**Product**
An untethered inchworm robot that crawls, climbs and swims by bending its body, and shifts water ballast between its two ends.

**Who needs it, and why**
- A university robotics club studies movement along flooded ground and shorelines.
- A light robot slips on slopes and tips at steps. The club wants to put the weight at the end that needs it.
- Students build and repair the robots with plain workshop machines. Three are needed a year.

**Size and mass**
- At most 600 mm long when straight, and 160 mm wide over everything.
- At most 1.5 kg, ballast included.

**On land**
- Crawls on level ground and up a 15 degree slope.
- Climbs a 120 mm step.

**In water**
- Floats in fresh water with at least 100 g of lift in hand.
- Swims by a wave of the body.
- Comes upright by itself after being rolled over.
- Keeps working after short dips to 0.5 m.

**Ballast**
- Moves the centre of mass of the straight robot by at least 80 mm, in no more than 4 minutes.
- The ballast stays where it is with the power off, whichever end is higher.
- Ballast water never goes into the surroundings.

**Handling**
- Survives a 50 N knock on either end, on its sides and on anything that stands up from its back.

**Power and control**
- Runs on the club's two-cell 7.4 V packs: 66 x 30 x 17 mm, 60 g, with a T-plug on the lead.
- Commanded by radio. One stop command cuts every drive, and so does a controller reset.

# The design

**What loads the body**

Three cases size the robot: a full end held straight out, the front lifted on to a step, and a 50 N knock. The ballast follows from the 80 mm shift. With tanks about 440 mm apart and a robot of 1.1 to 1.3 kg, moving 264 g shifts the centre of mass by 0.264 x 440 / 1.07 = 109 mm, or 89 mm at 1.3 kg. I carry 300 g and leave 18 g in the emptied end.

**How many joints**

Two joints with one long middle link would be simplest. Within 600 mm that link could be about 350 mm long. Lifting it with an empty foot on its end takes about 1.5 N m (0.60 kg at 0.175 m and 0.12 kg at 0.41 m), which is too much for a small servo to hold. Five joints would add another 82 mm link and make the robot 621 mm long.

I choose four pitch joints, spaced 82, 122 and 82 mm. Each foot's tank reaches 126 mm beyond its outer axis, so the straight length is 539 mm. The horns alternate sides, which makes each frame the same when turned end for end. One short frame serves as neck and rump.

**Torque at the joints**

Holding the rump and a full tail straight out asks about 0.7 N m: 0.27 kg at 41 mm and 0.38 kg at 160 mm. A sealed 60 g servo stalls at 2.5 N m, and I count a third of that, 0.83 N m, as steady. That leaves 15% at 7.4 V but only about 5% at the 6.6 V cut-off, on estimated masses. The servo's heat in this hold is still to be measured; if it runs hot, a stronger servo is needed.

For the step, the trunk rises 45 degrees and the neck 75, and the head lies level. Its pad is then 12 + 122 sin 45 + 82 sin 75 - 16 = 161 mm up. With an empty head the third joint holds about 0.5 N m; with a full one, about 1.0. The water must therefore go to the tail first.

Each horn arm has two screws only 9 mm apart, which at stall would carry 2500 / 9 = 278 N each. The arm instead slides into a tapered sheath on the driven link and passes the torque through its flanks. Opposite the horn, a 4 mm stainless pin in a plastic bush supports the joint, so the servo shaft isn't the only bearing.

**Water that stays inside**

A rigid tank needs a vent, which is no use under water. A syringe of the same bore as my tank, 71.6 mm, needs 75 mm of stroke for 300 mL, and a rod as long again. A latex balloon simply collapses. It sits in a slotted cage, so that water or air can enter round it as it empties.

The tank leans 45 degrees toward the toe. This puts the centre of the water about 79 mm from the joint, over a rubber pad that runs from 70 to 90 mm.

A centrifugal pump would be quicker, but lets water run back when it stops. A three-roller peristaltic pump pinches its tube shut and runs both ways, so no valve is needed. At an estimated 0.33 mL a turn and 300 rpm, 264 mL takes about 2.7 minutes.

**Grip and slip**

The foot that holds must grip, and the foot that moves must slide. The pad is 4 mm thick and ends 13 mm short of the smooth printed toe. Once the sole points down by about 18 degrees, the toe lifts the pad off the ground. Under the short links the frame curls up round each servo as a rounded shoe, so no servo case drags.

**Staying afloat and upright**

Six foam floats of 84 mL and two collars of 25 mL give about 554 mL. The floats stand high beside the frames, between wall and guard, and set the width at 128 mm. The straight body could also float stably upside down. The firmware, still to be written, must therefore keep an arch in the water, with the tanks low and the floats high, and take one too if the radio is lost.

**Power, cables and hoses**

Four servos at 3 A and the pump at 0.8 A make 13 A at most, behind a 15 A fuse. One transistor switch feeds all five drives and opens unless the controller holds it shut. The T-plug is the main switch.

The power module overhangs the third joint, where a fixed box would meet the battery as the body straightens. It swings on a 4 mm pin, and its skid rides up on the battery's belt. Leads lie in slack bights between the trunk's floats and pay out as the joints bend down. Hoses of 3 mm bore pass the outer joints on the far side, on swivel elbows.

**Making three a year**

No mould pays at this volume. Frames, feet, cages and clamps are printed in PETG, most of them on a flat floor or flange, with layers along the main load where a part is slender. Holes for pins that lie flat in the print come out oval and are reamed. The balloon spigot needs two threads and a sealing face, so it is turned from acetal. Floats and collars are cut from foam tube, with backer rod to fill the floats' bores, and pads are laser-cut from rubber. Servos, pump, balloons, fittings and fasteners are bought.

**Assembly and service**

The pump goes into the trunk first, then the neck and rump with their servos, then the feet. Controller, battery and power module follow. Plugs are tested before they are potted; then come the water, the inner hose ties and the floats. Changing a servo means cutting sealant away, the price of dry contacts. Whether students can do so without spoiling the sockets stays open until it is tried on a spare board.

**Check against the brief**

- Length 600 mm: met, 539 mm over the cages.
- Width 160 mm: met, 128 mm over the guards and about 143 mm with the head's hose loop.
- Mass 1.5 kg: met by estimate. The budget is 1,070 g; the links add up to about 1.2 kg, and dense prints could make it 1.3 kg.
- Crawling, and the 15 degree slope: to be tested. I expect the ordinary stride to stop gaining near 17 degrees.
- 120 mm step: the front foot reaches 161 mm; the whole climb is to be tested.
- 100 g of lift: to be tested; I estimate 145 g, but any weight that denser prints add comes off this. If it falls short, the floats must be thicker.
- Swimming and self-righting: to be tested. Both depend on the controller keeping the arch.
- Dips to 0.5 m: to be tested. The servos are rated IP67; the potted joints are my own. The mated T-plug has no seal in the model yet, and needs one.
- Ballast shift of 80 mm: met by calculation, 89 to 109 mm. The 4 minutes are to be tested.
- Ballast held with power off, and none released: to be tested for leaks. The rollers pinch the tube shut at rest, and the water circuit is closed.
- 50 N knocks: to be tested. One weak spot is the power module: a side knock on its nose acts 83 mm from the pivot and puts 4.2 N m into the clamp's lugs, whose stress has yet to be worked out. Another is the servos: a knock square to a cage acts 98 mm from the outer axis and gives 4.9 N m, about twice stall. With the body straight and the trunk held, the next joint in gets 7.8 N m. The gears must be rated for that, or the horns need slipping clutches.
- 7.4 V pack: met; it fits its rails with 0.4 mm of play on each side.
- Radio and stop: provided for in the circuit, to be tested.

A further limit also lies in software alone. The bends of the third and fourth joints together must stay under 52 degrees, or the tail's tank approaches the power plug.

design.py (build123d, millimetres) builds the pieces and their assembly, and ends with product, the parts list, where each made piece names the folder of its shop programs. Its other words: bodies: what moves as one, the first standing still; joins: how the copies of a body hold; joints: a tree, each at 0 in the pose drawn; stops: copies that meet at the end of a range; followers: pushed along until they touch; cables: drawn only; order: each copy with the way it comes from, and how far; show: about six seconds of the product at work; bends: pressed aside as the other moves; yearly: how many are made in a year; spec: the ratings, loads, sizes and flows of such a product; drives: what moves each axis; tools: tool points with their payload; balances: it walks, flies, swims or balances. Part 1 of 3:

FILE: design.py
"""Amphibious inchworm robot: five links, four pitch servos, and a pump that shifts water between two balloons.

Links, from left to right: head (foot and slack balloon), neck, trunk, rump, tail (foot and full balloon).
In a link x runs along the body, y across it, and z = 0 is the plane of its joint axes.
A frame's two joints are the same when it is turned end for end, so the horns alternate sides.
"""
import math

from build123d import *


# ---- chain
SHORT = 82  # axis to axis, neck and rump
MIDDLE = 122  # axis to axis, trunk
TOE = 103  # outer axis to the tip of the foot
SOLE = -12  # underside of every link
FLOOR_T = 3.5
FLOOR = SOLE + FLOOR_T
HEEL = 21  # a black link's floor starts this far from the axis, clear of the servo's outer ear
HEAD_PITCH, NECK_PITCH, TRUNK_PITCH, TAIL_PITCH = -6.5, 28.5, 42.5, -67.5

# ---- standard servo, 40 x 20, with a 25-tooth spline and ear holes at 49.5 x 10
SERVO_L, SERVO_W = 40.4, 20
SERVO_UP, SERVO_DOWN = 10, 26.7  # case above and below the underside of the ears
SERVO_NOSE = 10.1  # axis to the nearer end of the case
SERVO_MID = SERVO_NOSE - SERVO_L / 2
EARS, EAR_T, EAR_R, EAR_HOLE = 54.5, 2.5, 1.6, 4.4
EAR_PITCH_X, EAR_PITCH_Z = 49.5, 10
EAR_CUT = (-6, 1.5)  # the unused outer ear loses its lower corner, from this height at the case to that at its tip
SERVO_BOSS_D, SERVO_BOSS_H = 13, 1.6
SPLINE_D, SPLINE_TEETH, SPLINE_H = 5.9, 25, 3.8
SPLINE_TOP = SERVO_UP + SERVO_BOSS_H + SPLINE_H
SPLINE_ROOT = 7.6  # where the output shaft starts inside the case
SERVO_LEAD_Z = 4 - SERVO_DOWN
EAR_Y = 8  # underside of the ears, from the middle plane
EAR_SCREW_X = SHORT / 2 + SERVO_MID - EAR_PITCH_X / 2
POCKET_PLAY = 0.3
EYELET_D, EYELET_BORE, EYELET_FLANGE_D, EYELET_FLANGE_T = 4.3, 3.1, 6.5, 0.5  # fills an ear's hole round its screw

# ---- horn, bracket and idler
HORN_FACE = 25.5  # from the middle plane
HORN_T, HORN_HUB_D, HORN_TIP_D = 3.5, 13.5, 8
HORN_RECESS_D, HORN_RECESS_H = 8.5, 1
HORN_HOLES = (18, 27)
BRACKET_T, BRACKET_FROM, BRACKET_TO, BRACKET_TOP, BRACKET_R = 4, 11.5, 31.5, 8, 8.4
SHEATH_SLOT, SHEATH_WALL, SHEATH_TO, SHEATH_PLAY = 4.5, 1.6, 27, 0.1  # behind a bracket; it takes the horn's torque by the flanks
SPAR_T, SPAR_H, SPAR_KNEE, SPAR_TO = 7, 5, 50, 90  # spreads the servo's torque over a sole
RAMP, RAMP_R = 30, 8  # from the bracket down to the spar, off the upright
CHEEK_IN, CHEEK_T, CHEEK_R, CHEEK_BACK, CHEEK_ROOT = 26.5, 5, 9.5, 18.5, 26
TAB_IN, TAB_L, TAB_H = 13.5, 10, 5.5  # the cheek's foot
TAB_SCREWS = [(HEEL + TAB_L / 2, y) for y in (17.5, 26.5)]
IDLER_R = 11
PIN_D, PIN_L, PIN_FROM, PIN_PRESS = 4, 10, 19.5, 0.03  # caught between the servo and the blind seat
BUSH_D, BUSH_L, BUSH_FLANGE_D, BUSH_FLANGE_T = 5.5, 4, 9.5, 0.75
BUSH_SEAT, BUSH_PRESS = 3.5, 0.05

# ---- frames, guards and floats
WALL_IN, WALL_OUT, WALL_HALF = 20, 25, 29.5
WALL_TOP = SERVO_W / 2
POST_FROM = 2  # ear post, from the middle of a short frame
SHOE_NOSE, SHOE_R = 14, 4  # the floor runs on under each servo and curls up round its corner; the belly slides on this shoe
COVE_R, COVE_FROM = 3, 19  # blends a wall into the floor, at each side of a float
GUARD_T, GUARD_R, GUARD_TOP, GUARD_BAR = 4, 31, 15, 5.5
WINDOW_BOTTOM = -8
GUARD_FOOT = 22  # half of a guard's root, which fills the sharp crevice at the floor
FLOAT_D, FLOAT_Z, FLOAT_EDGE = 56, 16.5, 3
FLOAT_T = 35  # gives the reserve that keeps it upright in the water while it bends
NICK_W, NICK_H, NICK_DEPTH, NICK_R = 9, 8, 5, 1
WIDTH = 2 * (WALL_OUT + FLOAT_T + GUARD_T)
NOODLE_BORE, NOODLE_PLUG_D = 18, 19  # the plug is 3/4 inch backer rod
FLOAT_FLAT = math.sqrt((FLOAT_D / 2) ** 2 - (FLOAT_Z - FLOOR) ** 2)  # half of the flat that it stands on
FLOAT_Y = WALL_OUT + FLOAT_T / 2
TAPE_T, TAPE_W = 0.4, 18
LIGHTENING_L, LIGHTENING_W = 18, FLOAT_T - 6  # windows in the floor, under the floats and the pump
DECK_T, DECK_HALF = 2, 27
BEAM_X, BEAM_W, BEAM_HALF, BEAM_H = 23, 8, 19.8, 3  # across each end of a deck, where a servo bears on it
DECK_TOP = WALL_TOP + DECK_T
DECK_SCREWS = [(x, y) for x in (-BEAM_X, BEAM_X) for y in (-(WALL_IN + WALL_OUT) / 2, (WALL_IN + WALL_OUT) / 2)]
BOARD_Z, SHELF = 17, 16  # undersides of the controller and of the battery

# ---- foot and tank; in the tank z is its axis, from the underside of the cage's flange, and +x points to the toe
FOOT_W, FOOT_HOLE_D = 110, 10
FOOT_HOLES = [(x, y) for x in (31.5, 92) for y in (-45, -9, 9, 45)]
SEAM_FROM, SEAM_Y, SEAM_W, SEAM_DEPTH = 80, 23, 1, 0.5  # two seams run out to the toe
PAD_FROM, PAD_L, PAD_T, PAD_R = 70, 20, 4, 2  # grips while the sole points down by less than 18 degrees; beyond that the smooth toe lifts it off
PAD_W = 60
TANK_X, TANK_Z, TANK_LEAN = 62.5, 21, 45
TANK = Pos(TANK_X, 0, TANK_Z) * Rot(0, TANK_LEAN, 0)
CAGE_R, CAGE_H, DOME_R, CAGE_WALL = 38, 71.5, 33, 2.2  # with ring and cup, room for all 300 g of water
FLANGE_R, FLANGE_T, FLANGE_EDGE = 40.5, 4.5, 1
SLOTS, SLOT_W, CROWN_ANGLE = 8, 10, 30
NOTCH_W, NOTCH_FROM = 3, 31
PANEL_W, PANEL_FROM, PANEL_L, PANEL_DEPTH = 6, 27, 12, 0.6  # a recess in each flank
CAGE_SCREW_Y, LUG_R, LUG_T, LUG_BLEND = 40.3, 3.2, 5, 8
RING_R, RING_H, RING_BACK, RING_FILLET = 37.5, 11, 2.5, 3
LIP_R, LIP_H, LIP_PLAY = 36.9, 2, 0.4  # pilots the cage
RING_SCREWS = [(20.5, y) for y in (-11, 11)]
CUP_X, CUP_R, CUP_WALL, CUP_L = -11, 18, 1.6, 17  # the tank runs on inside the collar
CUP_BRACE = 4  # the cup's wall beside the saddle's ridge, where a knock on the cage bends it across its layers
COLLAR_D, COLLAR_L, COLLAR_X, COLLAR_FLAT, COLLAR_EDGE = 55, 23, -8, 10.5, 3
BAND_X, BAND_HOLE_D = -2, 12
RIB_W = 10
LATEX, NECK_LATEX = 0.2, 0.4

# ---- balloon spigot; z = 0 is the floor of the ring's cup
SPIGOT_D, SPIGOT_PITCH, SPIGOT_RELIEF = 10, 1, 2
SPIGOT_FLANGE_D, SPIGOT_FLANGE_T, SPIGOT_FLATS = 16, 2, 13
SPIGOT_SEAT_D, SPIGOT_PLAY = 19, 0.15  # a rim in the cup holds the flange by its flats
SPIGOT_NECK_D, SPIGOT_NECK_TO, SPIGOT_BEAD_D, SPIGOT_LEAD, SPIGOT_TOP = 10, 6, 12, 2, 9
SPIGOT_STEM_D, SPIGOT_L, SPIGOT_BORE = 8.5, 7, 3
SPIGOT_THREAD_TO = SPIGOT_L - (SPIGOT_D - SPIGOT_STEM_D) / 2
ELBOW_THREAD, ELBOW_PITCH, ELBOW_TAP, ELBOW_DRILL, ELBOW_DRILLED = 5, 0.8, 6, 4.2, 9
ELBOW_HEX_H, ELBOW_BODY, ELBOW_REACH, BARB_L = 3, 7, 13, 6.5
ELBOW_SWIVEL = 60  # turns each hose to the far side, out of the gap that closes when a foot rises
ORING_CORD, ORING_ROOM_D, ORING_ROOM_H = 1, 7.5, 0.75  # under the elbow's hexagon, squeezed by a quarter
ELBOW_TAIL_Z = -ELBOW_HEX_H - ELBOW_BODY / 2
SPIGOT = Pos(CUP_X, 0, RING_BACK - RING_H - CUP_L)
HOSE_D, HOSE_BORE, HOSE_SQUEEZE = 5, 3, 0.3

# ---- peristaltic pump; x is its axis, from the motor's face
PUMP_X, PUMP_Z, PUMP_ROLL = 9, 9, 32
MOTOR_D, MOTOR_L = 27, 30
PUMP_HEAD_D, PUMP_HEAD_L, PUMP_GEAR_L = 32, 20, 8
PUMP_SHAFT_D, SHAFT_SEAL_D, SHAFT_SEAL_L, SHAFT_SEAL_GRIP = 4, 9, 3, 0.2
JACKET_T, JACKET_LAP, JACKET_CUP = 1, 6, 4.5  # shrunk over the motor and the gear housing; it stands out behind as a cup for the resin
JACKET_R = MOTOR_D / 2 + JACKET_T
TRACK_R, TUBE_X = 10.5, 13
TUBE_LEG = 14 + BARB_L  # the couplers' barbs end outside the head, 5.5 mm from the rollers' path
ROLLER_D, ROLLER_L, ROLLER_GAP = 5, 7, 1.8  # the gap is less than the tube's two walls
COUPLER_RISE, COUPLER_REACH, COUPLER_SWIVELS = 3.5, 3.5, (150, -25)  # an elbow at each port turns its hose toward head or tail
PUMP_WIRE, INLINE_L, INLINE_W, INLINE_H = 1.4, 12, 8, 6  # the pump's lead and its plug
CLAMP_L, CLAMP_EAR_T, CLAMP_GAP, CLAMP_SCREW_Y = 12, 5, 0.7, 21.6
CLAMP_HALF = WALL_OUT - POCKET_PLAY
CLAMP_X = PUMP_X - JACKET_T - POCKET_PLAY - CLAMP_L / 2
CLAMP_SCREW_D, CLAMP_SCREW_L, CLAMP_PILOT = 2.9, 13, 2.3
SADDLE_TOP = 21  # the clamp's shoulders
POST_TOP, POST_W, GUSSET_H, GUSSET_T = 26, 8, 12, 4  # the post in front of the pump's head, and its brace across the floor
PUMP = Pos(PUMP_X, 0, PUMP_Z) * Rot(-PUMP_ROLL, 0, 0)

# ---- power module; x runs from its boot to its plug
MODULE_AT, MODULE_DIP = (21.5, -12, 41.5), 14
MODULE = Pos(*MODULE_AT) * Rot(0, MODULE_DIP, 0)
SLEEVE_L, SLEEVE_W, SLEEVE_H, SLEEVE_Z, SLEEVE_R, SLEEVE_WALL = 67, 22, 13, -2, 2, 1.2
SLEEVE_LAP, SLEEVE_NOSE = 8, 5.5  # the length under the boot, and the solid end round the plug
BOOT_L, BOOT_TAPER, BOOT_W, BOOT_H, BOOT_T, BOOT_TIE_X = 20, 7, 12, 8, 0.8, -2.5
SKID_TOP, SKID_X, SKID_Z, SKID_R = -6.3, 54, -14, 8  # the slope under the plug, on which the battery lifts the module
KEEL_Y, KEEL_T, KEEL_PLAY = 4, 6, 0.3  # runs from the skid to the pivot
KNUCKLE_Y, KNUCKLE_W = 5.5, 16  # toward the pivot the keel widens, to take a knock on the plug from the side
ARM_FLARE, ARM_PORT, ARM_TO, ARM_RUN_OUT = 4, 2.5, 9, 24
PIVOT_X, PIVOT_Z, PIVOT_R, PIVOT_D, PIVOT_L, FORK_R = -17, -12.5, 5.7, 4, 24, 7
MODULE_LIFT, KEEL_HEEL, HEEL_R, FORK_DEPTH = 55, 6.5, 2, 6.2  # at this lift the keel's heel meets the floor of the fork
FORK_FALL = 1.2  # the fork's floor falls away under the keel's arm
PIVOT = (MODULE * Pos(PIVOT_X, KNUCKLE_Y, PIVOT_Z)).position
TIE_W, TIE_T, BUNDLE_D = 2.5, 1, 10.5
T_PLUG_W, T_PLUG_H, T_PLUG_L, T_SOCKET_L, T_PLUG_PLAY = 13, 8, 10, 15, 0.15  # T-plug (Deans pattern)
BLADE_W, BLADE_T, BLADE_OUT, BLADE_Y = 4, 1.6, 7.5, 3.2
T_PLUG_X, T_PLUG_Z = SLEEVE_L - 4, -1
SUPPLY_WIRE, SIGNAL_WIRE, PROBE_WIRE = 2.8, 0.9, 1.3

# ---- boards
PCB_T = 1.6
POWER_FROM, POWER_L, POWER_W, POWER_R, POWER_Z = 3, 58, 19, 1, -6
CONTROL_FROM, CONTROL_TO, CONTROL_W, CONTROL_R = -24, 42, 36, 2
CONTROL_SCREWS = [(x, y) for x in (-20, 20) for y in (-14, 14)]
XH_PITCH, XH_H, XH_W, XH_ROOM = 2.5, 7, 5.8, (2, 1.8)  # JST XH sockets, and a contact's room in the plug
SERVO_SOCKETS = [(3, -6), (12, 6), (12, -6), (3, 6)]  # joints 1 to 4
SIGNAL_SOCKET, SUPPLY_SOCKET = (-6, 0), (-14, 0)
SIGNAL_WAYS, SERVO_WIRE, BALANCE_WIRE = 5, 1.3, 1.2
XH_TOP, XT_TOP = XH_H + 2.5, 13  # the backs of the mated plugs
XT_PITCH, XT_L, XT_W, XT_H, XT_SLEEVE_D = 5, 10.2, 5.2, 8, 4.6  # XT30 plug
RADIO_X, RADIO_L, RADIO_W, RADIO_ROWS, RADIO_PINS, HEADER_PITCH, HEADER_H = 31.5, 21, 17.8, 15.24, 7, 2.54, 9
SEALANT_T, SEALANT_UNDER = 1, 1.7  # over the controller's parts, and under it, over the pins' tails
POTTING_OVER = 2  # over a plug's back, along its wires
CAP_WALL, CAP_GRIP = 1, 0.15  # the balance plug's cap

# ---- two-cell battery
BATTERY_X, BATTERY_L, BATTERY_W, BATTERY_H, BATTERY_R = -6, 66, 30, 17, 2
BELT_W, BELT_T, BELT_Y = 10, 1.2, -8.5
RAIL_LIP_T, RAIL_LIP_H, BATTERY_PLAY = 2, 4, 0.4

# ---- fasteners
M3_CLEAR, M2_CLEAR, SINK_D = 3.4, 2.4, 6.8
INSERT_D, INSERT_L, INSERT_HOLE = 4, 4, 5.5
TAPPER_D, TAPPER_L, TAPPER_PILOT, TAPPER_CLEAR = 2.5, 8, 2, 2.9
LEAD_IN = 0.4

UP = (Align.CENTER, Align.CENTER, Align.MIN)
DOWN = (Align.CENTER, Align.CENTER, Align.MAX)
END_FOR_END = [Rot(0, 0, 0), Rot(0, 0, 180)]


def sin(angle):
    return math.sin(math.radians(angle))


def cos(angle):
    return math.cos(math.radians(angle))


def side(y):
    """The side view at y; its normal points to -y."""
    return Plane.XZ.offset(-y)


def span(x0, x1, y0, y1):
    """A rectangle between two corners."""
    with BuildSketch(mode=Mode.PRIVATE) as shape:
        with Locations(((x0 + x1) / 2, (y0 + y1) / 2)):
            Rectangle(abs(x1 - x0), abs(y1 - y0))
    return shape.sketch


def outline(points, radii=None):
    """A polygon, with the corners named in radii (index: radius) rounded."""
    with BuildSketch(mode=Mode.PRIVATE) as shape:
        with BuildLine():
            Polyline(points, close=True)
        make_face()
        for index, radius in (radii or {}).items():
            fillet(shape.vertices().sort_by_distance((*points[index], 0))[0], radius)
    return shape.sketch


def prism(sketch, y0, y1):
    """A side view drawn out from y0 to y1."""
    with BuildPart(mode=Mode.PRIVATE) as solid:
        extrude(side(y0) * sketch, amount=y1 - y0, dir=(0, 1, 0))
    return solid.part


def turned(points, radii=None):
    """A solid of revolution about z, from (radius, z) points."""
    with BuildPart(mode=Mode.PRIVATE) as solid:
        revolve(Plane.XZ * outline(points, radii), Axis.Z)
    return solid.part


def bore(d, depth):
    """A hole down from z = 0, with its lead-in."""
    return turned([(0, 0), (d / 2 + LEAD_IN, 0), (d / 2, -LEAD_IN), (d / 2, -depth), (0, -depth)])


def countersunk(depth):
    """The hole for an ISO 10642 M3 screw, down from z = 0."""
    cone = (SINK_D - M3_CLEAR) / 2
    return turned([(0, 0), (SINK_D / 2, 0), (M3_CLEAR / 2, -cone), (M3_CLEAR / 2, -depth), (0, -depth)])


FACING_NEAR, FACING_FAR, FACING_DOWN = Rot(90, 0, 0), Rot(-90, 0, 0), Rot(180, 0, 0)  # turn +z to -y, +y and -z
ALONG_X = Rot(0, 90, 0)  # turns +z to +x


# ================================================================ printed frames
def guards():
    """The two D-shaped plates that keep the floats on a floor."""
    with BuildSketch(mode=Mode.PRIVATE) as window:
        with Locations((0, GUARD_TOP)):
            Circle(GUARD_R - GUARD_BAR)
        add(span(-GUARD_R, GUARD_R, WINDOW_BOTTOM, GUARD_TOP - GUARD_BAR), mode=Mode.INTERSECT)
        fillet(window.vertices().group_by(Axis.Y)[-1], 3)
        fillet(window.vertices().group_by(Axis.Y)[0], 12)
    with BuildSketch(mode=Mode.PRIVATE) as plate:
        with Locations((0, GUARD_TOP)):
            Circle(GUARD_R)
        add(span(-GUARD_R - 1, GUARD_R + 1, SOLE, GUARD_TOP), mode=Mode.INTERSECT)
        add(span(-GUARD_FOOT, GUARD_FOOT, SOLE, 0))
        add(window.sketch, mode=Mode.SUBTRACT)
    return [turn * prism(plate.sketch, WIDTH / 2 - GUARD_T, WIDTH / 2) for turn in END_FOR_END]


def floor_plate(x0, x1):
    """A link's floor, with rounded ends."""
    return prism(outline([(x0, SOLE), (x1, SOLE), (x1, FLOOR), (x0, FLOOR)], {0: 1, 1: 1}), -WIDTH / 2, WIDTH / 2)


def coves():
    """The blends along the outer foot of both walls."""
    with BuildPart(mode=Mode.PRIVATE) as cove:
        with BuildSketch(Plane.YZ.offset(COVE_FROM), Plane.YZ.offset(-WALL_HALF)):
            add(span(WALL_OUT, WALL_OUT + COVE_R, FLOOR, FLOOR + COVE_R))
            with Locations((WALL_OUT + COVE_R, FLOOR + COVE_R)):
                Circle(COVE_R, mode=Mode.SUBTRACT)
        extrude(amount=WALL_HALF - COVE_FROM)
    return [turn * solid for turn in END_FOR_END for solid in cove.solids()]


def shoe_outline():
    """A shoe from the side, about its joint's axis; the servo's case lies in it with the pocket's play."""
    root, seat, lip, top = WALL_HALF - SHORT / 2 - 1, -SERVO_W / 2, SERVO_NOSE + POCKET_PLAY, SOLE + SHOE_R + 0.2
    return outline([(root, SOLE), (SHOE_NOSE, SOLE), (SHOE_NOSE, top), (lip, top), (lip, seat), (root, seat)], {1: SHOE_R})


def strap_slots():
    """Four slots for the float straps, and a window under each float."""
    slot = prism(span(FLOAT_FLAT - 0.2, FLOAT_FLAT + 1.8, SOLE, FLOOR), FLOAT_Y - TAPE_W / 2 - 0.5, FLOAT_Y + TAPE_W / 2 + 0.5)
    return [turn * Pos(0, y, 0) * slot for turn in END_FOR_END for y in (0, -2 * FLOAT_Y)] + [floor_window(0, y) for y in (-FLOAT_Y, FLOAT_Y)]


def floor_window(x, y):
    with BuildPart(mode=Mode.PRIVATE) as window:
        with BuildSketch(Plane.XY.offset(SOLE)):
            with Locations((x, y)):
                RectangleRounded(LIGHTENING_L, LIGHTENING_W, 3)
        extrude(amount=FLOOR_T)
    return window.part


def horn_outline(play=0):
    """A horn's tapered arm, along +x from its axis."""
    lean = math.degrees(math.asin((HORN_HUB_D - HORN_TIP_D) / 2 / HORN_HOLES[1]))
    ends = ((0, HORN_HUB_D / 2 + play), (HORN_HOLES[1], HORN_TIP_D / 2 + play))
    flank = [(x + r * sin(lean), r * cos(lean)) for x, r in ends]
    with BuildSketch(mode=Mode.PRIVATE) as arm:
        for x, r in ends:
            with Locations((x, 0)):
                Circle(r)
        add(outline([(x, -y) for x, y in flank] + flank[::-1]))
    return arm.sketch


def horn_bracket(tail):
    """The upright that a horn is screwed to, about its joint's axis, with the sheath that the arm slides into; tail is the side view of what braces it."""
    upright = outline([(BRACKET_FROM, SOLE), (BRACKET_TO, SOLE), (BRACKET_TO, BRACKET_TOP), (BRACKET_FROM, BRACKET_TOP)], {0: 1, 2: BRACKET_R, 3: 2})
    with BuildSketch(mode=Mode.PRIVATE) as plate:
        add(upright)
        add(tail)
        with Locations(*[(x, 0) for x in HORN_HOLES]):
            Circle(M3_CLEAR / 2, mode=Mode.SUBTRACT)
    with BuildSketch(mode=Mode.PRIVATE) as sheath:
        add(upright)
        add(span(0, SHEATH_TO, SOLE, BRACKET_TOP), mode=Mode.INTERSECT)
    with BuildPart(mode=Mode.PRIVATE) as bracket:
        add(prism(plate.sketch, -HORN_FACE - BRACKET_T, -HORN_FACE))
        add(prism(sheath.sketch, -HORN_FACE, SHEATH_SLOT + SHEATH_WALL - HORN_FACE))
        add(horn_room(), mode=Mode.SUBTRACT)
    return bracket.part


def horn_room():
    return prism(horn_outline(SHEATH_PLAY), -HORN_FACE, SHEATH_SLOT - HORN_FACE)


def bracket_web(start):
    """Side view, about the joint's axis, of the web that ties a bracket to the trunk's wall round the float."""
    with BuildSketch(mode=Mode.PRIVATE) as web:
        add(span(start, MIDDLE / 2 - FLOAT_FLAT - 4, FLOOR, BRACKET_TOP))
        with Locations((MIDDLE / 2, FLOAT_Z)):
            Circle(FLOAT_D / 2 + 1, mode=Mode.SUBTRACT)
    return web.sketch


def cheek_holes():
    """Two countersunk holes for a cheek, about its joint's axis."""
    return [Pos(x, y, SOLE) * FACING_DOWN * countersunk(FLOOR_T) for x, y in TAB_SCREWS]


def make_short_frame():
    """Neck and rump: a floor, two servo pockets with their shoes, two idler ears and two guards."""
    axis = SHORT / 2
    pocket = axis + SERVO_MID - SERVO_L / 2 - POCKET_PLAY
    with BuildSketch() as idler_ear:
        with Locations((axis, 0)):
            Circle(IDLER_R)
        add(outline([(DECK_HALF + POCKET_PLAY, SOLE), (axis + 3, SOLE), (axis + IDLER_R * cos(45), -IDLER_R * sin(45)), (axis, IDLER_R), (DECK_HALF + POCKET_PLAY, DECK_TOP)]))
    with BuildPart() as frame:
        add(floor_plate(-WALL_HALF, WALL_HALF))
        add(guards())
        add(coves())
        for turn in END_FOR_END:
            add(turn * prism(span(-WALL_HALF, WALL_HALF, FLOOR, WALL_TOP), WALL_IN, WALL_OUT))
            add(turn * prism(idler_ear.sketch, WALL_IN, WALL_OUT))
            add(turn * Pos(axis, 0, 0) * prism(shoe_outline(), -EAR_Y, WALL_IN))
            add(turn * prism(outline([(DECK_HALF + POCKET_PLAY, WALL_TOP), (WALL_HALF, WALL_TOP), (WALL_HALF, DECK_TOP), (DECK_HALF + POCKET_PLAY, DECK_TOP)], {2: 1.5}), -WALL_OUT, -WALL_IN))  # locates the deck
            add(turn * prism(span(POST_FROM, pocket, FLOOR, WALL_TOP), -EAR_Y, WALL_IN))  # post for the inner ear
        for turn in END_FOR_END:
            # recess for the servo's case and ear, and a gap in the wall for the driver
            add(turn * prism(span(pocket, WALL_HALF, -SERVO_W / 2, FLOOR), -EAR_Y - SERVO_UP - POCKET_PLAY, SERVO_DOWN - EAR_Y + POCKET_PLAY), mode=Mode.SUBTRACT)
            add(turn * prism(span(POST_FROM, pocket, -SERVO_W / 2, FLOOR), -EAR_Y - EAR_T - POCKET_PLAY, -EAR_Y), mode=Mode.SUBTRACT)
            add(turn * prism(span(EAR_SCREW_X - 3.5, EAR_SCREW_X + 3.5, FLOOR, WALL_TOP), -WALL_OUT, -WALL_IN), mode=Mode.SUBTRACT)
            for z in (-EAR_PITCH_Z / 2, EAR_PITCH_Z / 2):
                add(turn * Pos(EAR_SCREW_X, -EAR_Y, z) * FACING_NEAR * bore(INSERT_D, INSERT_HOLE), mode=Mode.SUBTRACT)
            add(turn * Pos(axis, WALL_OUT, 0) * FACING_FAR * bore(PIN_D - PIN_PRESS, WALL_OUT - WALL_IN), mode=Mode.SUBTRACT)
        with Locations(*[(x, y, WALL_TOP) for x, y in DECK_SCREWS]):
            Hole(TAPPER_PILOT / 2, TAPPER_L)
        add(strap_slots(), mode=Mode.SUBTRACT)
    return frame.part


def make_middle_frame():
    """Trunk: a floor, two walls, the pump's cradle, two horn brackets and two guards."""
    with BuildPart() as frame:
        add(floor_plate(HEEL - MIDDLE / 2, MIDDLE / 2 - HEEL))
        add(guards())
        add(coves())
        for turn in END_FOR_END:
            add(turn * prism(outline([(-WALL_HALF, FLOOR), (WALL_HALF, FLOOR), (WALL_HALF, WALL_TOP), (-WALL_HALF, WALL_TOP)], {2: 2, 3: 2}), WALL_IN, WALL_OUT))
            fork = turn * Pos(-MIDDLE / 2, 0, 0)
            add(fork * horn_bracket(bracket_web(HEEL)))
            add(fork * prism(bracket_web(MIDDLE / 2 - WALL_HALF), -HORN_FACE, -WALL_OUT))
            add([fork * hole for hole in (*cheek_holes(), horn_room())], mode=Mode.SUBTRACT)
        with BuildSketch(Plane.YZ.offset(CLAMP_X)):  # cradle for the pump's motor
            add(span(-WALL_IN, WALL_IN, FLOOR, WALL_TOP))
            with Locations((0, PUMP_Z)):
                Circle(JACKET_R, mode=Mode.SUBTRACT)
            add(outline([(-JACKET_R, PUMP_Z), (JACKET_R, PUMP_Z), (JACKET_R + LEAD_IN, WALL_TOP), (-JACKET_R - LEAD_IN, WALL_TOP)]), mode=Mode.SUBTRACT)
        extrude(amount=CLAMP_L / 2, both=True)
        stop, keel_y = PUMP_X + PUMP_HEAD_L + 0.4, MODULE_AT[1] + KEEL_Y  # the pump's head stands between the cradle and this post, on which the module's keel rests
        add(prism(outline([(stop, FLOOR), (stop + 7, FLOOR), (stop + 4, POST_TOP), (stop + 0.8, POST_TOP), (stop, PUMP_Z)]), keel_y - POST_W / 2, keel_y + POST_W / 2))
        gusset = outline([(keel_y, FLOOR), (WALL_IN - 1, FLOOR), (WALL_IN - 1, FLOOR + 2), (keel_y, FLOOR + GUSSET_H)])
        extrude(Plane.YZ.offset(stop) * gusset, amount=GUSSET_T, dir=(1, 0, 0))
        add(MODULE * Pos(0, 0, -0.1) * prism(keel_outline(), -SLEEVE_W / 2, SLEEVE_W / 2), mode=Mode.SUBTRACT)
        add([floor_window(CLAMP_X + way * (CLAMP_L + LIGHTENING_L + 2) / 2, 0) for way in (-1, 1)], mode=Mode.SUBTRACT)
        for y in (-CLAMP_SCREW_Y, CLAMP_SCREW_Y):
            add(Pos(CLAMP_X, y, WALL_TOP) * bore(CLAMP_PILOT, CLAMP_SCREW_L - CLAMP_EAR_T + 1), mode=Mode.SUBTRACT)
        add(strap_slots(), mode=Mode.SUBTRACT)
    return frame.part


def make_foot():
    """A sole plate with the horn bracket, its spar, and the ribs that carry the tank ring and the collar."""
    ridge = (TANK * Pos(COLLAR_FLAT, 0, -RING_H)).position
    rise, spar_top = ridge.Z - FLOOR, FLOOR + SPAR_H
    rib = outline([(ridge.X - rise, FLOOR), (ridge.X + rise, FLOOR), (ridge.X, ridge.Z)])
    nose = (BRACKET_TO - BRACKET_R + BRACKET_R * cos(RAMP), BRACKET_TOP - BRACKET_R + BRACKET_R * sin(RAMP))  # where the ramp leaves the bracket's round
    ramp = outline([(nose[0], FLOOR), (SPAR_KNEE - 5, FLOOR), (SPAR_KNEE - 5, spar_top), (nose[0] + (nose[1] - spar_top) * sin(RAMP) / cos(RAMP), spar_top), nose], {3: RAMP_R})
    with BuildPart() as foot:
        add(prism(outline([(HEEL, SOLE), (TOE, SOLE), (TOE, FLOOR), (HEEL, FLOOR)], {0: 1, 1: 1.5, 2: 1.5}), -FOOT_W / 2, FOOT_W / 2))
        for y in (-SEAM_Y, SEAM_Y):
            add(prism(span(SEAM_FROM, TOE, FLOOR - SEAM_DEPTH, FLOOR), y - SEAM_W / 2, y + SEAM_W / 2), mode=Mode.SUBTRACT)
        with Locations(*[(x, y, FLOOR) for x, y in FOOT_HOLES]):
            Hole(FOOT_HOLE_D / 2, FLOOR_T)
        add(horn_bracket(ramp))
        add(prism(outline([(HEEL, FLOOR), (SPAR_TO, FLOOR), (SPAR_KNEE, spar_top), (HEEL, spar_top)], {2: 50, 3: 2}), -HORN_FACE - SPAR_T, -HORN_FACE))
        add(cheek_holes(), mode=Mode.SUBTRACT)
        add(prism(rib, -RIB_W / 4, RIB_W / 4))
        for x, y in RING_SCREWS:
            add(prism(rib, y - RIB_W / 2, y + RIB_W / 2))
            add(TANK * Pos(x, y, -RING_H) * bore(INSERT_D, INSERT_HOLE + 1), mode=Mode.SUBTRACT)
    return foot.part


def make_cheek():
    """The idler side of a joint, about its axis; the bush's seat is blind, so the outer face is smooth."""
    tab_top = FLOOR + TAB_H
    with BuildSketch() as plate:
        Circle(CHEEK_R)
        add(outline([(0, CHEEK_R), (-CHEEK_R * cos(45), -CHEEK_R * sin(45)), (1.5, SOLE), (HEEL - 0.2, SOLE), (HEEL - 0.2, FLOOR), (HEEL + TAB_L, FLOOR),
                     (HEEL + TAB_L, tab_top), (CHEEK_ROOT, tab_top), (CHEEK_BACK, CHEEK_R)], {2: 3, 6: 1.5, 7: 3, 8: 9}))
    with BuildPart() as cheek:
        add(prism(plate.sketch, CHEEK_IN, CHEEK_IN + CHEEK_T))
        add(prism(outline([(HEEL, FLOOR), (HEEL + TAB_L, FLOOR), (HEEL + TAB_L, tab_top), (HEEL, tab_top)], {2: 1.5}), TAB_IN, CHEEK_IN))
        add(Pos(0, CHEEK_IN, 0) * FACING_NEAR * bore(BUSH_D - BUSH_PRESS, BUSH_SEAT), mode=Mode.SUBTRACT)
        for x, y in TAB_SCREWS:
            add(Pos(x, y, FLOOR) * FACING_DOWN * bore(INSERT_D, TAB_H), mode=Mode.SUBTRACT)
    return cheek.part


def deck_plate():
    """The lid that holds two servos down in their pockets, with a beam from screw to screw over each."""
    with BuildPart(mode=Mode.PRIVATE) as deck:
        with BuildSketch(Plane.XY.offset(WALL_TOP)):
            RectangleRounded(2 * DECK_HALF, 2 * WALL_OUT, 2)
            RectangleRounded(12, 16, 3, mode=Mode.SUBTRACT)  # lets the water out
            with Locations(*DECK_SCREWS):
                Circle(TAPPER_CLEAR / 2, mode=Mode.SUBTRACT)
        extrude(amount=DECK_T)
        with BuildSketch(Plane.XY.offset(DECK_TOP)):
            with Locations((-BEAM_X, 0), (BEAM_X, 0)):
                Rectangle(BEAM_W, 2 * BEAM_HALF)
        extrude(amount=BEAM_H)
    return deck.part


def make_board_deck():
    with BuildPart() as deck:
        add(deck_plate())
        with Locations(*[(x, y, DECK_TOP) for x, y in CONTROL_SCREWS]):
            Cylinder(3, BOARD_Z - DECK_TOP, align=UP)
        with Locations(*[(x, y, BOARD_Z) for x, y in CONTROL_SCREWS]):
            Hole(TAPPER_PILOT / 2, BOARD_Z - WALL_TOP)
    return deck.part


def make_battery_deck():
    """Lips locate the battery sideways; a stop takes its weight when the rump hangs down."""
    half, rear = BATTERY_W / 2 + BATTERY_PLAY, BATTERY_X + BATTERY_L / 2 + BATTERY_PLAY
    with BuildPart() as deck:
        add(deck_plate())
        with BuildSketch(Plane.YZ.offset(-BEAM_X), Plane.YZ.offset(BEAM_X)):  # a rail on each beam
            add(span(-half - RAIL_LIP_T, half + RAIL_LIP_T, DECK_TOP, SHELF + RAIL_LIP_H))
            add(span(-half, half, SHELF, SHELF + RAIL_LIP_H), mode=Mode.SUBTRACT)
        extrude(amount=BEAM_W / 2, both=True)
        add(prism(span(-DECK_HALF, DECK_HALF, DECK_TOP, DECK_TOP + 2), BELT_Y - BELT_W / 2 - 0.5, BELT_Y + BELT_W / 2 + 0.5), mode=Mode.SUBTRACT)  # tunnels for the belt
        add(prism(outline([(BEAM_X, WALL_TOP), (rear + 3, WALL_TOP), (rear + 3, SHELF + RAIL_LIP_H), (rear, SHELF + RAIL_LIP_H), (rear, SHELF), (BEAM_X, SHELF)]), 2, half))
    return deck.part


def pump_room():
    """What the pump's head and the jacket's lap take in the trunk, with their play."""
    r, start, stop = PUMP_HEAD_D / 2 + JACKET_T + POCKET_PLAY, CLAMP_X + CLAMP_L / 2 - PUMP_X, PUMP_HEAD_L + POCKET_PLAY
    return PUMP * ALONG_X * turned([(0, start), (r, start), (r, stop), (0, stop)])


def make_pump_clamp():
    """A saddle that squeezes the pump's motor into its cradle; its fork carries the power module's pivot."""
    foot, floor = WALL_TOP + CLAMP_GAP, PIVOT.Z - FORK_DEPTH
    back, front, slot = CLAMP_X - CLAMP_L / 2, CLAMP_X + CLAMP_L / 2, KNUCKLE_W / 2 + KEEL_PLAY
    near, far, ear = PIVOT.Y - PIVOT_L / 2, PIVOT.Y + PIVOT_L / 2, foot + CLAMP_EAR_T
    saddle = outline([(-CLAMP_HALF, foot), (CLAMP_HALF, foot), (CLAMP_HALF, ear), (-near, ear), (-near, SADDLE_TOP), (far + 3, floor), (near, floor), (near, ear), (-CLAMP_HALF, ear)], {4: 4})
    with BuildSketch() as lug:
        with Locations((PIVOT.X, PIVOT.Z)):
            Circle(FORK_R)
        add(outline([(back, floor), (front, floor), (PIVOT.X + FORK_R, PIVOT.Z), (back, PIVOT.Z)]))
        add(span(back - FORK_R, back, floor, PIVOT.Z + FORK_R), mode=Mode.SUBTRACT)
    with BuildPart() as clamp:
        extrude(Plane.YZ.offset(back) * saddle, amount=CLAMP_L, dir=(1, 0, 0))
        for y0, y1 in ((near, PIVOT.Y - slot), (PIVOT.Y + slot, far)):
            add(prism(lug.sketch, y0, y1))
        add(prism(outline([(PIVOT.X, floor), (front, floor - FORK_FALL), (front, floor)]), PIVOT.Y - slot, PIVOT.Y + slot), mode=Mode.SUBTRACT)
        add(Pos(PIVOT.X, near, PIVOT.Z) * FACING_NEAR * bore(PIVOT_D - PIN_PRESS, PIVOT_L), mode=Mode.SUBTRACT)
        with Locations(Pos(CLAMP_X, 0, PUMP_Z) * ALONG_X):
            Cylinder(JACKET_R, CLAMP_L, mode=Mode.SUBTRACT)
        with Locations(*[(CLAMP_X, y, foot) for y in (-CLAMP_SCREW_Y, CLAMP_SCREW_Y)]):
            Cylinder(M3_CLEAR / 2, CLAMP_EAR_T, align=UP, mode=Mode.SUBTRACT)
    return clamp.part


def sleeve_room():
    """The inside of the power module's case, with two ledges for the board."""
    w, h = SLEEVE_W - 2 * SLEEVE_WALL, SLEEVE_H - 2 * SLEEVE_WALL
    low = SLEEVE_Z - h / 2
    ledge = [(w / 2 - 1.2 - (POWER_Z - low), low), (w / 2, low), (w / 2, POWER_Z), (w / 2 - 1.2, POWER_Z)]
    with BuildSketch(mode=Mode.PRIVATE) as room:
        with Locations((0, SLEEVE_Z)):
            RectangleRounded(w, h, 0.8)
        for way in (-1, 1):
            add(outline([(way * y, z) for y, z in ledge][::way]), mode=Mode.SUBTRACT)
    return room.sketch


def keel_outline():
    """The module's keel from the side: the skid, an arm that passes under the boot, the pivot's eye and the round heel behind it."""
    lean = 180 + math.degrees(math.asin((FORK_DEPTH - HEEL_R) / KEEL_HEEL)) - MODULE_LIFT + MODULE_DIP
    heel, flank = (PIVOT_X + KEEL_HEEL * cos(lean), PIVOT_Z + KEEL_HEEL * sin(lean)), math.degrees(math.acos((PIVOT_R - HEEL_R) / KEEL_HEEL))
    eyes = (((PIVOT_X, PIVOT_Z), PIVOT_R), (heel, HEEL_R))
    upper, lower = ([(x + r * cos(lean + way * flank), z + r * sin(lean + way * flank)) for (x, z), r in eyes] for way in (-1, 1))
    arm = SLEEVE_Z - SLEEVE_H / 2 - BOOT_T - TIE_T - KEEL_PLAY
    with BuildSketch(mode=Mode.PRIVATE) as keel:
        add(outline([(PIVOT_X, PIVOT_Z - PIVOT_R), (SKID_X, SKID_Z), (SLEEVE_L, SKID_TOP), (1, SKID_TOP), (1, arm), (-SLEEVE_LAP - 1, arm), (PIVOT_X + PIVOT_R * sin(30), PIVOT_Z + PIVOT_R * cos(30))],
                    {1: SKID_R, 4: 1, 5: 3}))
        add(outline(upper + lower[::-1]))
        for centre, r in eyes:
            with Locations(centre):
                Circle(r)
    return keel.sketch


def keel_plan():
    """The keel from above: the knuckle between the fork's lugs, and an arm that flares on the near side, gives way to the pump's port on the far side and runs out into the skid's blade."""
    back, lugs, nose = PIVOT_X - KEEL_HEEL - HEEL_R - 1, PIVOT_X + FORK_R + 2 * KEEL_PLAY, SLEEVE_L + 1
    near, far = KNUCKLE_Y - KNUCKLE_W / 2, KNUCKLE_Y + KNUCKLE_W / 2
    return outline([(back, near), (lugs, near), (lugs + ARM_FLARE, near - ARM_FLARE), (ARM_TO, near - ARM_FLARE), (ARM_RUN_OUT, KEEL_Y - KEEL_T / 2), (nose, KEEL_Y - KEEL_T / 2),
                    (nose, KEEL_Y + KEEL_T / 2), (ARM_PORT, KEEL_Y + KEEL_T / 2), (lugs + ARM_FLARE, far), (back, far)], {1: 2, 2: 3, 7: 3})


def keel():
    with BuildPart(mode=Mode.PRIVATE) as body:
        add(prism(keel_outline(), -SLEEVE_W, SLEEVE_W))
        extrude(keel_plan(), amount=SLEEVE_W, both=True, mode=Mode.INTERSECT)
        add(MODULE.inverse() * pump_room(), mode=Mode.SUBTRACT)
        add(Pos(PIVOT_X, KNUCKLE_Y - KNUCKLE_W / 2, PIVOT_Z) * FACING_NEAR * bore(PIVOT_D + KEEL_PLAY, KNUCKLE_W), mode=Mode.SUBTRACT)
    return body.part


def plug_window():
    with BuildPart(mode=Mode.PRIVATE) as window:
        with BuildSketch(Plane.YZ.offset(SLEEVE_L)):
            with Locations((0, T_PLUG_Z)):
                RectangleRounded(T_PLUG_W + 2 * T_PLUG_PLAY, T_PLUG_H + 2 * T_PLUG_PLAY, 0.8)
        extrude(amount=-SLEEVE_NOSE)
    return window.part


def make_module_sleeve():
    """The power module's case: open under the boot, with a window for the plug, and a keel that ends in the skid."""
    with BuildPart() as sleeve:
        with BuildSketch(Plane.YZ.offset(-SLEEVE_LAP)):
            with Locations((0, SLEEVE_Z)):
                RectangleRounded(SLEEVE_W, SLEEVE_H, SLEEVE_R)
        extrude(amount=SLEEVE_LAP + SLEEVE_L)
        add(prism(outline([(SKID_X, SKID_Z), (SLEEVE_L, SKID_Z), (SLEEVE_L, SKID_TOP)]), -SLEEVE_W / 2, SLEEVE_W / 2), mode=Mode.SUBTRACT)
        add(keel())
        extrude(Plane.YZ.offset(-SLEEVE_LAP) * sleeve_room(), amount=SLEEVE_LAP + SLEEVE_L - SLEEVE_NOSE, dir=(1, 0, 0), mode=Mode.SUBTRACT)
        add(plug_window(), mode=Mode.SUBTRACT)
    return sleeve.part


# ================================================================ tanks
def dome(inset, z0):
    """What lies inside the cage's outer face by inset, from z0 up."""
    return turned([(0, z0), (CAGE_R - inset, z0), (CAGE_R - inset, CAGE_H - inset), (0, CAGE_H - inset)], {2: DOME_R - inset})


def cage_flange():
    """A disc with a rounded rim, into which the two screws' lugs blend."""
    with BuildPart(mode=Mode.PRIVATE) as flange:
        with BuildSketch() as plan:
            Circle(FLANGE_R)
            with Locations((0, -CAGE_SCREW_Y), (0, CAGE_SCREW_Y)):
                Circle(LUG_R)
            fillet(plan.vertices().filter_by(lambda corner: abs(corner.Y) > CAGE_R), LUG_BLEND)
        extrude(amount=FLANGE_T)
        fillet(flange.edges().group_by(Axis.Z)[-1], FLANGE_EDGE)
        with Locations((0, -CAGE_SCREW_Y), (0, CAGE_SCREW_Y)):
            Cylinder(M2_CLEAR / 2, FLANGE_T, align=UP, mode=Mode.SUBTRACT)
    return flange.part


def make_cage():
    shoulder, flat, seat = CAGE_H - DOME_R, CAGE_R - DOME_R, LIP_R + LIP_PLAY
    slot_top = shoulder + DOME_R * cos(CROWN_ANGLE)
    with BuildPart() as cage:
        add(dome(0, 0))
        for k in range(SLOTS):
            angle = (k + 0.5) * 360 / SLOTS
            with BuildSketch(Plane.YZ.rotated((0, 0, angle))):
                add(span(-SLOT_W / 2, SLOT_W / 2, FLANGE_T, CAGE_H))
                if abs(cos(angle)) > cos(45):  # the upper and lower pairs widen toward the flanks
                    way = math.copysign(1, sin(2 * angle))
                    add(outline([(way * SLOT_W / 2, NOTCH_FROM - 1), (way * (SLOT_W / 2 + NOTCH_W), NOTCH_FROM), (way * (SLOT_W / 2 + NOTCH_W), slot_top - 14), (way * SLOT_W / 2, slot_top)]))
            extrude(amount=CAGE_R + 1, mode=Mode.SUBTRACT)
        with BuildSketch(Plane.XZ):  # the crown ends the slots square to the dome
            with BuildLine():
                Polyline((flat, CAGE_H), (0, CAGE_H), (0, shoulder), (flat, shoulder), (flat + DOME_R * sin(CROWN_ANGLE), slot_top))
                CenterArc((flat, shoulder), DOME_R, 90 - CROWN_ANGLE, CROWN_ANGLE)
            make_face()
        revolve(axis=Axis.Z)
        add(cage_flange())
        add(dome(CAGE_WALL, 0), mode=Mode.SUBTRACT)
        add(turned([(0, 0), (seat + LEAD_IN, 0), (seat, LEAD_IN), (seat, LIP_H + LIP_PLAY), (seat - 2, LIP_H + LIP_PLAY + 2), (0, LIP_H + LIP_PLAY + 2)]), mode=Mode.SUBTRACT)
        with BuildSketch(Plane.XY.offset(PANEL_FROM)):
            Rectangle(PANEL_W, 2 * FLANGE_R)
            Circle(CAGE_R - PANEL_DEPTH, mode=Mode.SUBTRACT)
        extrude(amount=PANEL_L, mode=Mode.SUBTRACT)
    return cage.part


def under_floor(height):
    """In the tank's coordinates, all that lies less than height above the sole plate."""
    return TANK.inverse() * prism(span(0, TOE, SOLE - 10, FLOOR + height), -FOOT_W / 2, FOOT_W / 2)


def tank_room(inset):
    """The room in cup, ring and cage, less inset. It takes 282 mL inside the ribs, and 300 with the latex 1 mm proud in the slots."""
    floor, wide, top, cup = RING_BACK - RING_H + inset, CAGE_R - CAGE_WALL - inset, CAGE_H - CAGE_WALL - inset, CUP_R - CUP_WALL - inset
    with BuildPart(mode=Mode.PRIVATE) as room:
        add(SPIGOT * turned([(0, inset), (cup, inset), (cup, CUP_L + 1), (0, CUP_L + 1)], {1: 2 - inset}))
        split(bisect_by=Plane.YZ.offset(CUP_X + CUP_R - CUP_BRACE - inset), keep=Keep.BOTTOM)
        add(turned([(0, floor), (wide, floor), (wide, top), (0, top)], {1: RING_FILLET - inset, 2: DOME_R - CAGE_WALL - inset}))
        add(under_floor(CUP_WALL + inset), mode=Mode.SUBTRACT)
    return room.part


def flange_outline(play):
    """The spigot's flange with its two flats."""
    with BuildSketch(mode=Mode.PRIVATE) as flange:
        Circle(SPIGOT_FLANGE_D / 2 + play)
        Rectangle(2 * SPIGOT_FLANGE_D, SPIGOT_FLATS + 2 * play, mode=Mode.INTERSECT)
    return flange.sketch

def make_tank_ring():
    floor = RING_BACK - RING_H
    with BuildPart() as ring:
        add(turned([(0, -RING_H), (RING_R, -RING_H), (RING_R, 0), (LIP_R, 0), (LIP_R, LIP_H), (0, LIP_H)]))
        with Locations((CUP_X, 0, -RING_H)):
            Cylinder(CUP_R, CUP_L, align=DOWN)
        for turn in END_FOR_END:
            with BuildSketch():
                with Locations(turn * Pos(0, CAGE_SCREW_Y)):
                    Circle(LUG_R)
                    with Locations((0, -LUG_R / 2)):
                        Rectangle(2 * LUG_R, LUG_R)
                    Circle(M2_CLEAR / 2, mode=Mode.SUBTRACT)
            extrude(amount=-LUG_T)
            add(turn * prism(span(-LUG_R, LUG_R, -RING_H, -LUG_T), RING_R - 1, CAGE_SCREW_Y - 2.1))  # keeps the nut from turning
        add(under_floor(0), mode=Mode.SUBTRACT)  # flat that stands on the sole plate
        add(tank_room(0), mode=Mode.SUBTRACT)
        with BuildSketch(Plane(SPIGOT)):
            Circle(SPIGOT_SEAT_D / 2)
            add(flange_outline(SPIGOT_PLAY), mode=Mode.SUBTRACT)
        extrude(amount=SPIGOT_FLANGE_T)
        add(SPIGOT * bore(SPIGOT_D + 0.4, RING_BACK), mode=Mode.SUBTRACT)
        for x, y in RING_SCREWS:
            add(Pos(x, y, floor) * countersunk(RING_BACK), mode=Mode.SUBTRACT)
    return ring.part


SPIGOT_PROFILE = [  # (radius, z), from the balloon's end
    (SPIGOT_NECK_D / 2, SPIGOT_TOP), (SPIGOT_BEAD_D / 2, SPIGOT_TOP - SPIGOT_LEAD), (SPIGOT_BEAD_D / 2, SPIGOT_NECK_TO), (SPIGOT_NECK_D / 2, SPIGOT_NECK_TO),
    (SPIGOT_NECK_D / 2, SPIGOT_FLANGE_T), (SPIGOT_FLANGE_D / 2, SPIGOT_FLANGE_T), (SPIGOT_FLANGE_D / 2, 0), (SPIGOT_STEM_D / 2, 0),
    (SPIGOT_STEM_D / 2, -SPIGOT_RELIEF), (SPIGOT_D / 2, -SPIGOT_RELIEF), (SPIGOT_D / 2, -SPIGOT_THREAD_TO),
    (SPIGOT_STEM_D / 2, -SPIGOT_L)]


def make_spigot():
    """Carries the balloon's neck through the ring's cup; M10 x 1 outside, M5 port for the elbow, and two flats against turning."""
    point = (ELBOW_DRILL - SPIGOT_BORE) / 2 / math.tan(math.radians(59))
    with BuildPart() as spigot:
        add(turned([*SPIGOT_PROFILE, (ELBOW_THREAD / 2, -SPIGOT_L), (ELBOW_THREAD / 2, ELBOW_TAP - SPIGOT_L), (ELBOW_DRILL / 2, ELBOW_TAP - SPIGOT_L),
                    (ELBOW_DRILL / 2, ELBOW_DRILLED - SPIGOT_L), (SPIGOT_BORE / 2, ELBOW_DRILLED + point - SPIGOT_L), (SPIGOT_BORE / 2, SPIGOT_TOP)]))
        with BuildSketch():
            Circle(SPIGOT_FLANGE_D)
            Rectangle(2 * SPIGOT_FLANGE_D, SPIGOT_FLATS, mode=Mode.SUBTRACT)
        extrude(amount=SPIGOT_FLANGE_T, mode=Mode.SUBTRACT)
    return spigot.part


def balloon_neck():
    """The latex that lies round the spigot's neck and bead."""
    neck, bead, under = SPIGOT_NECK_D / 2 + NECK_LATEX, SPIGOT_BEAD_D / 2 + NECK_LATEX, SPIGOT_NECK_TO - NECK_LATEX
    return SPIGOT * turned([(0, SPIGOT_FLANGE_T), (neck, SPIGOT_FLANGE_T), (neck, under), (bead, under), (bead, SPIGOT_TOP), (0, SPIGOT_TOP)])


def spigot_room():
    return SPIGOT * turned([(0, SPIGOT_TOP), *SPIGOT_PROFILE[:5], (0, SPIGOT_FLANGE_T)])


def full_bag(inset):
    """A balloon that fills cup, ring and cage, less inset."""
    with BuildPart(mode=Mode.PRIVATE) as bag:
        add(tank_room(0.05 + inset))
        with Locations(SPIGOT):
            Cylinder(SPIGOT_SEAT_D / 2 + 0.2 + inset, SPIGOT_NECK_TO - 1 + inset, align=UP, mode=Mode.SUBTRACT)
    return bag.part


SLACK_BAG = [(-20.5, CUP_X, 8, 8), (-12, -8, 7, 9), (-4, 3, 8.5, 13), (4, 17, 8.5, 18), (13, 23.5, 7, 19), (23, 25, 6, 19), (33, 26, 5, 18), (40, 27, 2.5, 14)]  # z, x, half depth, half width


def slack_bag(inset):
    """A nearly empty balloon, lying on the lower ribs, less inset."""
    with BuildPart(mode=Mode.PRIVATE) as bag:
        for k, (z, x, depth, width) in enumerate(SLACK_BAG):
            with BuildSketch(Plane.XY.offset(z + inset * ((k == 0) - (k == len(SLACK_BAG) - 1)))):
                with Locations((x, 0)):
                    Circle(1)
                scale(by=(depth - 1.5 * inset, width - 1.5 * inset, 1), about=(x, 0, 0))
        loft()
    return bag.part


def water_in(bag):
    with BuildPart(mode=Mode.PRIVATE) as water:
        add(bag(LATEX))
        add(balloon_neck(), mode=Mode.SUBTRACT)
    return water.part


def balloon(bag):
    with BuildPart(mode=Mode.PRIVATE) as skin:
        add(bag(0))
        add(bag(LATEX), mode=Mode.SUBTRACT)
        add(balloon_neck())
        add(spigot_room(), mode=Mode.SUBTRACT)
    return skin.part


def make_full_balloon():
    return balloon(full_bag)


def make_slack_balloon():
    return balloon(slack_bag)


def make_tail_water():
    return water_in(full_bag)


def make_head_water():
    return water_in(slack_bag)


def make_neck_binding():
    """Twine wound round a balloon's neck."""
    r = SPIGOT_NECK_D / 2 + NECK_LATEX
    with BuildPart() as binding:
        add(turned([(r, SPIGOT_FLANGE_T + 0.4), (r + 1.2, SPIGOT_FLANGE_T + 0.4), (r + 1.2, SPIGOT_NECK_TO - 1.2), (r, SPIGOT_NECK_TO - 1.2)], {1: 0.5, 2: 0.5}))
    return binding.part


# ================================================================ foam, tape and rubber
def noodle(d, flat, length, edge, bore_d, bore_x=0):
    """A slice of foam tube on z = 0, with a flat at x = flat and a rounded upper rim."""
    with BuildPart(mode=Mode.PRIVATE) as foam:
        with BuildSketch():
            Circle(d / 2)
            add(span(flat, d, -d, d), mode=Mode.SUBTRACT)
        extrude(amount=length)
        fillet(foam.edges().group_by(Axis.Z)[-1], edge)
        with Locations((bore_x, 0)):
            Cylinder(bore_d / 2, length, align=UP, mode=Mode.SUBTRACT)
    return foam.part


def make_float():
    flat = FLOAT_Z - FLOOR
    with BuildPart() as foam:
        add(noodle(FLOAT_D, flat, FLOAT_T, FLOAT_EDGE, NOODLE_BORE))
        with BuildSketch(Plane.XY.offset(FLOAT_T)):
            add(outline([(flat, -NICK_W / 2), (flat, NICK_W / 2), (flat - NICK_H, 0)], {2: NICK_R}))
        extrude(amount=-NICK_DEPTH, mode=Mode.SUBTRACT)
    return foam.part


def make_float_plug():
    with BuildPart() as plug:
        Cylinder(NOODLE_PLUG_D / 2, FLOAT_T, align=UP)
    return plug.part


def make_collar():
    return noodle(COLLAR_D, COLLAR_FLAT - COLLAR_X, COLLAR_L, COLLAR_EDGE, 2 * CUP_R, CUP_X - COLLAR_X)


def make_float_strap():
    """Tape round a float and through the floor, in the float's coordinates."""
    with BuildPart() as strap:
        with BuildSketch(Plane.XY.offset(FLOAT_T / 2)):
            for grow, mode in ((TAPE_T, Mode.ADD), (0, Mode.SUBTRACT)):
                with BuildSketch(mode=mode):
                    Circle(FLOAT_D / 2 + grow)
                    add(span(FLOAT_Z - FLOOR, FLOAT_D, -FLOAT_D, FLOAT_D), mode=Mode.SUBTRACT)
                    add(span(0, FLOAT_Z - SOLE + grow, -FLOAT_FLAT - grow, FLOAT_FLAT + grow))
        extrude(amount=TAPE_W / 2, both=True)
    return strap.part


def make_collar_band():
    """Tape over a collar, with both ends stuck to the back of the ring, in the collar's coordinates."""
    r = COLLAR_D / 2
    with BuildPart() as band:
        add(turned([(0, COLLAR_L), (r, COLLAR_L), (r, 0), (r + 5, 0), (r + 5, TAPE_T), (r + TAPE_T, TAPE_T), (r + TAPE_T, COLLAR_L + TAPE_T), (0, COLLAR_L + TAPE_T)],
                   {1: COLLAR_EDGE, 6: COLLAR_EDGE + TAPE_T}))
        with Locations((BAND_X, 0, 0)):
            Box(TAPE_W, 2 * COLLAR_D, 4 * COLLAR_L, mode=Mode.INTERSECT)
        with Locations((CUP_X - COLLAR_X, 0, COLLAR_L)):
            Cylinder(BAND_HOLE_D / 2, 4 * TAPE_T, mode=Mode.SUBTRACT)  # for the elbow
    return band.part


def make_sole_pad():
    with BuildPart() as pad:
        with BuildSketch():
            RectangleRounded(PAD_L, PAD_W, PAD_R)
        extrude(amount=PAD_T)
    return pad.part


# ================================================================ servo
def make_servo_case():
    """About the output's axis z, with the underside of the ears on z = 0."""
    with BuildPart() as case:
        with BuildSketch(Plane.XY.offset(-SERVO_DOWN)):
            with Locations((SERVO_MID, 0)):
                RectangleRounded(SERVO_L, SERVO_W, 1)
        extrude(amount=SERVO_UP + SERVO_DOWN)
        for z in (SERVO_UP / 2, 7 - SERVO_DOWN):  # gasket seams of lid and bottom
            with BuildSketch(Plane.XY.offset(z)):
                with Locations((SERVO_MID, 0)):
                    Rectangle(SERVO_L + 1, SERVO_W + 1)
                    RectangleRounded(SERVO_L - 0.5, SERVO_W - 0.5, 0.8, mode=Mode.SUBTRACT)
            extrude(amount=0.3, mode=Mode.SUBTRACT)
        with BuildSketch():
            with Locations((SERVO_MID, 0)):
                RectangleRounded(EARS, SERVO_W, EAR_R)
                with GridLocations(EAR_PITCH_X, EAR_PITCH_Z, 2, 2):
                    Circle(EAR_HOLE / 2, mode=Mode.SUBTRACT)
            tip = SERVO_MID + EARS / 2
            add(outline([(SERVO_NOSE - 1, -SERVO_W / 2), (tip, -SERVO_W / 2), (tip, EAR_CUT[1]), (SERVO_NOSE, EAR_CUT[0])]), mode=Mode.SUBTRACT)
        extrude(amount=EAR_T)
        with BuildSketch(Plane.XY.offset(SERVO_UP)):
            Circle(SERVO_BOSS_D / 2)
            with Locations((-8, 0)):
                Circle(5)
        extrude(amount=SERVO_BOSS_H)
        with Locations((0, 0, SPLINE_ROOT)):
            Cylinder(SPLINE_D / 2 + 0.05, SPLINE_TOP, align=UP, mode=Mode.SUBTRACT)
        with Locations((SERVO_NOSE, 0, SERVO_LEAD_Z)):
            Box(3, 4.6, 2, mode=Mode.SUBTRACT)  # where the lead comes out
        with BuildSketch(Plane.XY.offset(-SERVO_DOWN)):  # four cross-head screws, sunk in the bottom
            with Locations((SERVO_MID, 0)):
                with GridLocations(SERVO_L - 5.4, SERVO_W - 5.4, 2, 2):
                    Circle(2)
                    Circle(1.7, mode=Mode.SUBTRACT)
                    Rectangle(2, 0.5)
                    Rectangle(0.5, 2)
        extrude(amount=0.8, mode=Mode.SUBTRACT)
    return case.part


def make_ear_eyelet():
    """Its flange lies on z = 0, on the servo's ear."""
    r, low = EYELET_BORE / 2, 0.1 - EAR_T
    with BuildPart() as eyelet:
        add(turned([(r, low), (EYELET_D / 2 - 0.3, low), (EYELET_D / 2, low + 0.3), (EYELET_D / 2, 0), (EYELET_FLANGE_D / 2, 0), (EYELET_FLANGE_D / 2, EYELET_FLANGE_T), (r, EYELET_FLANGE_T)]))
    return eyelet.part


def make_lead_seal():
    """A bead of resin round the servo's lead, in the servo's coordinates."""
    with BuildPart() as seal:
        with BuildSketch(Plane.YZ.offset(SERVO_NOSE)):
            with Locations((0, SERVO_LEAD_Z)):
                SlotOverall(15, 7.6)
        extrude(amount=3)
        fillet(seal.edges().group_by(Axis.X)[-1], 2.5)
        with Locations((SERVO_NOSE, 0, SERVO_LEAD_Z)):
            Box(8, 4.6, 2, mode=Mode.SUBTRACT)
    return seal.part


def spline(play):
    """The 25-tooth section."""
    return outline([((SPLINE_D / 2 - 0.3 * (k % 2) + play) * cos(k * 180 / SPLINE_TEETH), (SPLINE_D / 2 - 0.3 * (k % 2) + play) * sin(k * 180 / SPLINE_TEETH)) for k in range(2 * SPLINE_TEETH)])


def make_servo_output():
    shoulder = SERVO_UP + SERVO_BOSS_H + 0.3
    with BuildPart() as output:
        with Locations((0, 0, SPLINE_ROOT)):
            Cylinder(SPLINE_D / 2, shoulder - SPLINE_ROOT, align=UP)
        extrude(Plane.XY.offset(shoulder) * spline(0), amount=SPLINE_TOP - shoulder, dir=(0, 0, 1))
        with Locations((0, 0, SPLINE_TOP)):
            Hole(1.5, 6.5)
    return output.part


def make_servo_horn():
    """A single arm along +x with two M3 holes, in the servo's coordinates."""
    face, low = HORN_FACE - EAR_Y, SERVO_UP + SERVO_BOSS_H + 0.5
    with BuildPart() as horn:
        with BuildSketch(Plane.XY.offset(face)):
            add(horn_outline())
            with Locations(*[(x, 0) for x in HORN_HOLES]):
                Circle(1.5, mode=Mode.SUBTRACT)
        extrude(amount=-HORN_T)
        with Locations((0, 0, low)):
            Cylinder(5, face - low, align=UP)
        extrude(Plane.XY.offset(low) * spline(0.02), amount=SPLINE_TOP - low, dir=(0, 0, 1), mode=Mode.SUBTRACT)
        with Locations((0, 0, face)):
            CounterBoreHole(1.6, HORN_RECESS_D / 2, HORN_RECESS_H)
    return horn.part


# ================================================================ pump and fittings
MOTOR_TABS = [(-MOTOR_L - 1.5, y, 0) for y in (-9, 9)]


def make_pump_motor():
    with BuildPart() as motor:
        add(ALONG_X * turned([(0, 0), (MOTOR_D / 2, 0), (MOTOR_D / 2, -MOTOR_L), (4, -MOTOR_L), (4, -MOTOR_L - 2), (0, -MOTOR_L - 2)], {2: 1.5}))
        with Locations(*MOTOR_TABS):
            Box(3, 0.5, 2.8)
    return motor.part


def make_motor_jacket():
    """Glue-lined heat-shrink over the motor's can, its vents and its seam with the gear housing."""
    r, head, end = MOTOR_D / 2, PUMP_HEAD_D / 2, -MOTOR_L - JACKET_CUP
    with BuildPart() as jacket:
        add(ALONG_X * turned([(head, JACKET_LAP), (head, 0), (r, 0), (r, end), (JACKET_R, end), (JACKET_R, -JACKET_T), (head + JACKET_T, -JACKET_T), (head + JACKET_T, JACKET_LAP)], {6: JACKET_T}))
    return jacket.part
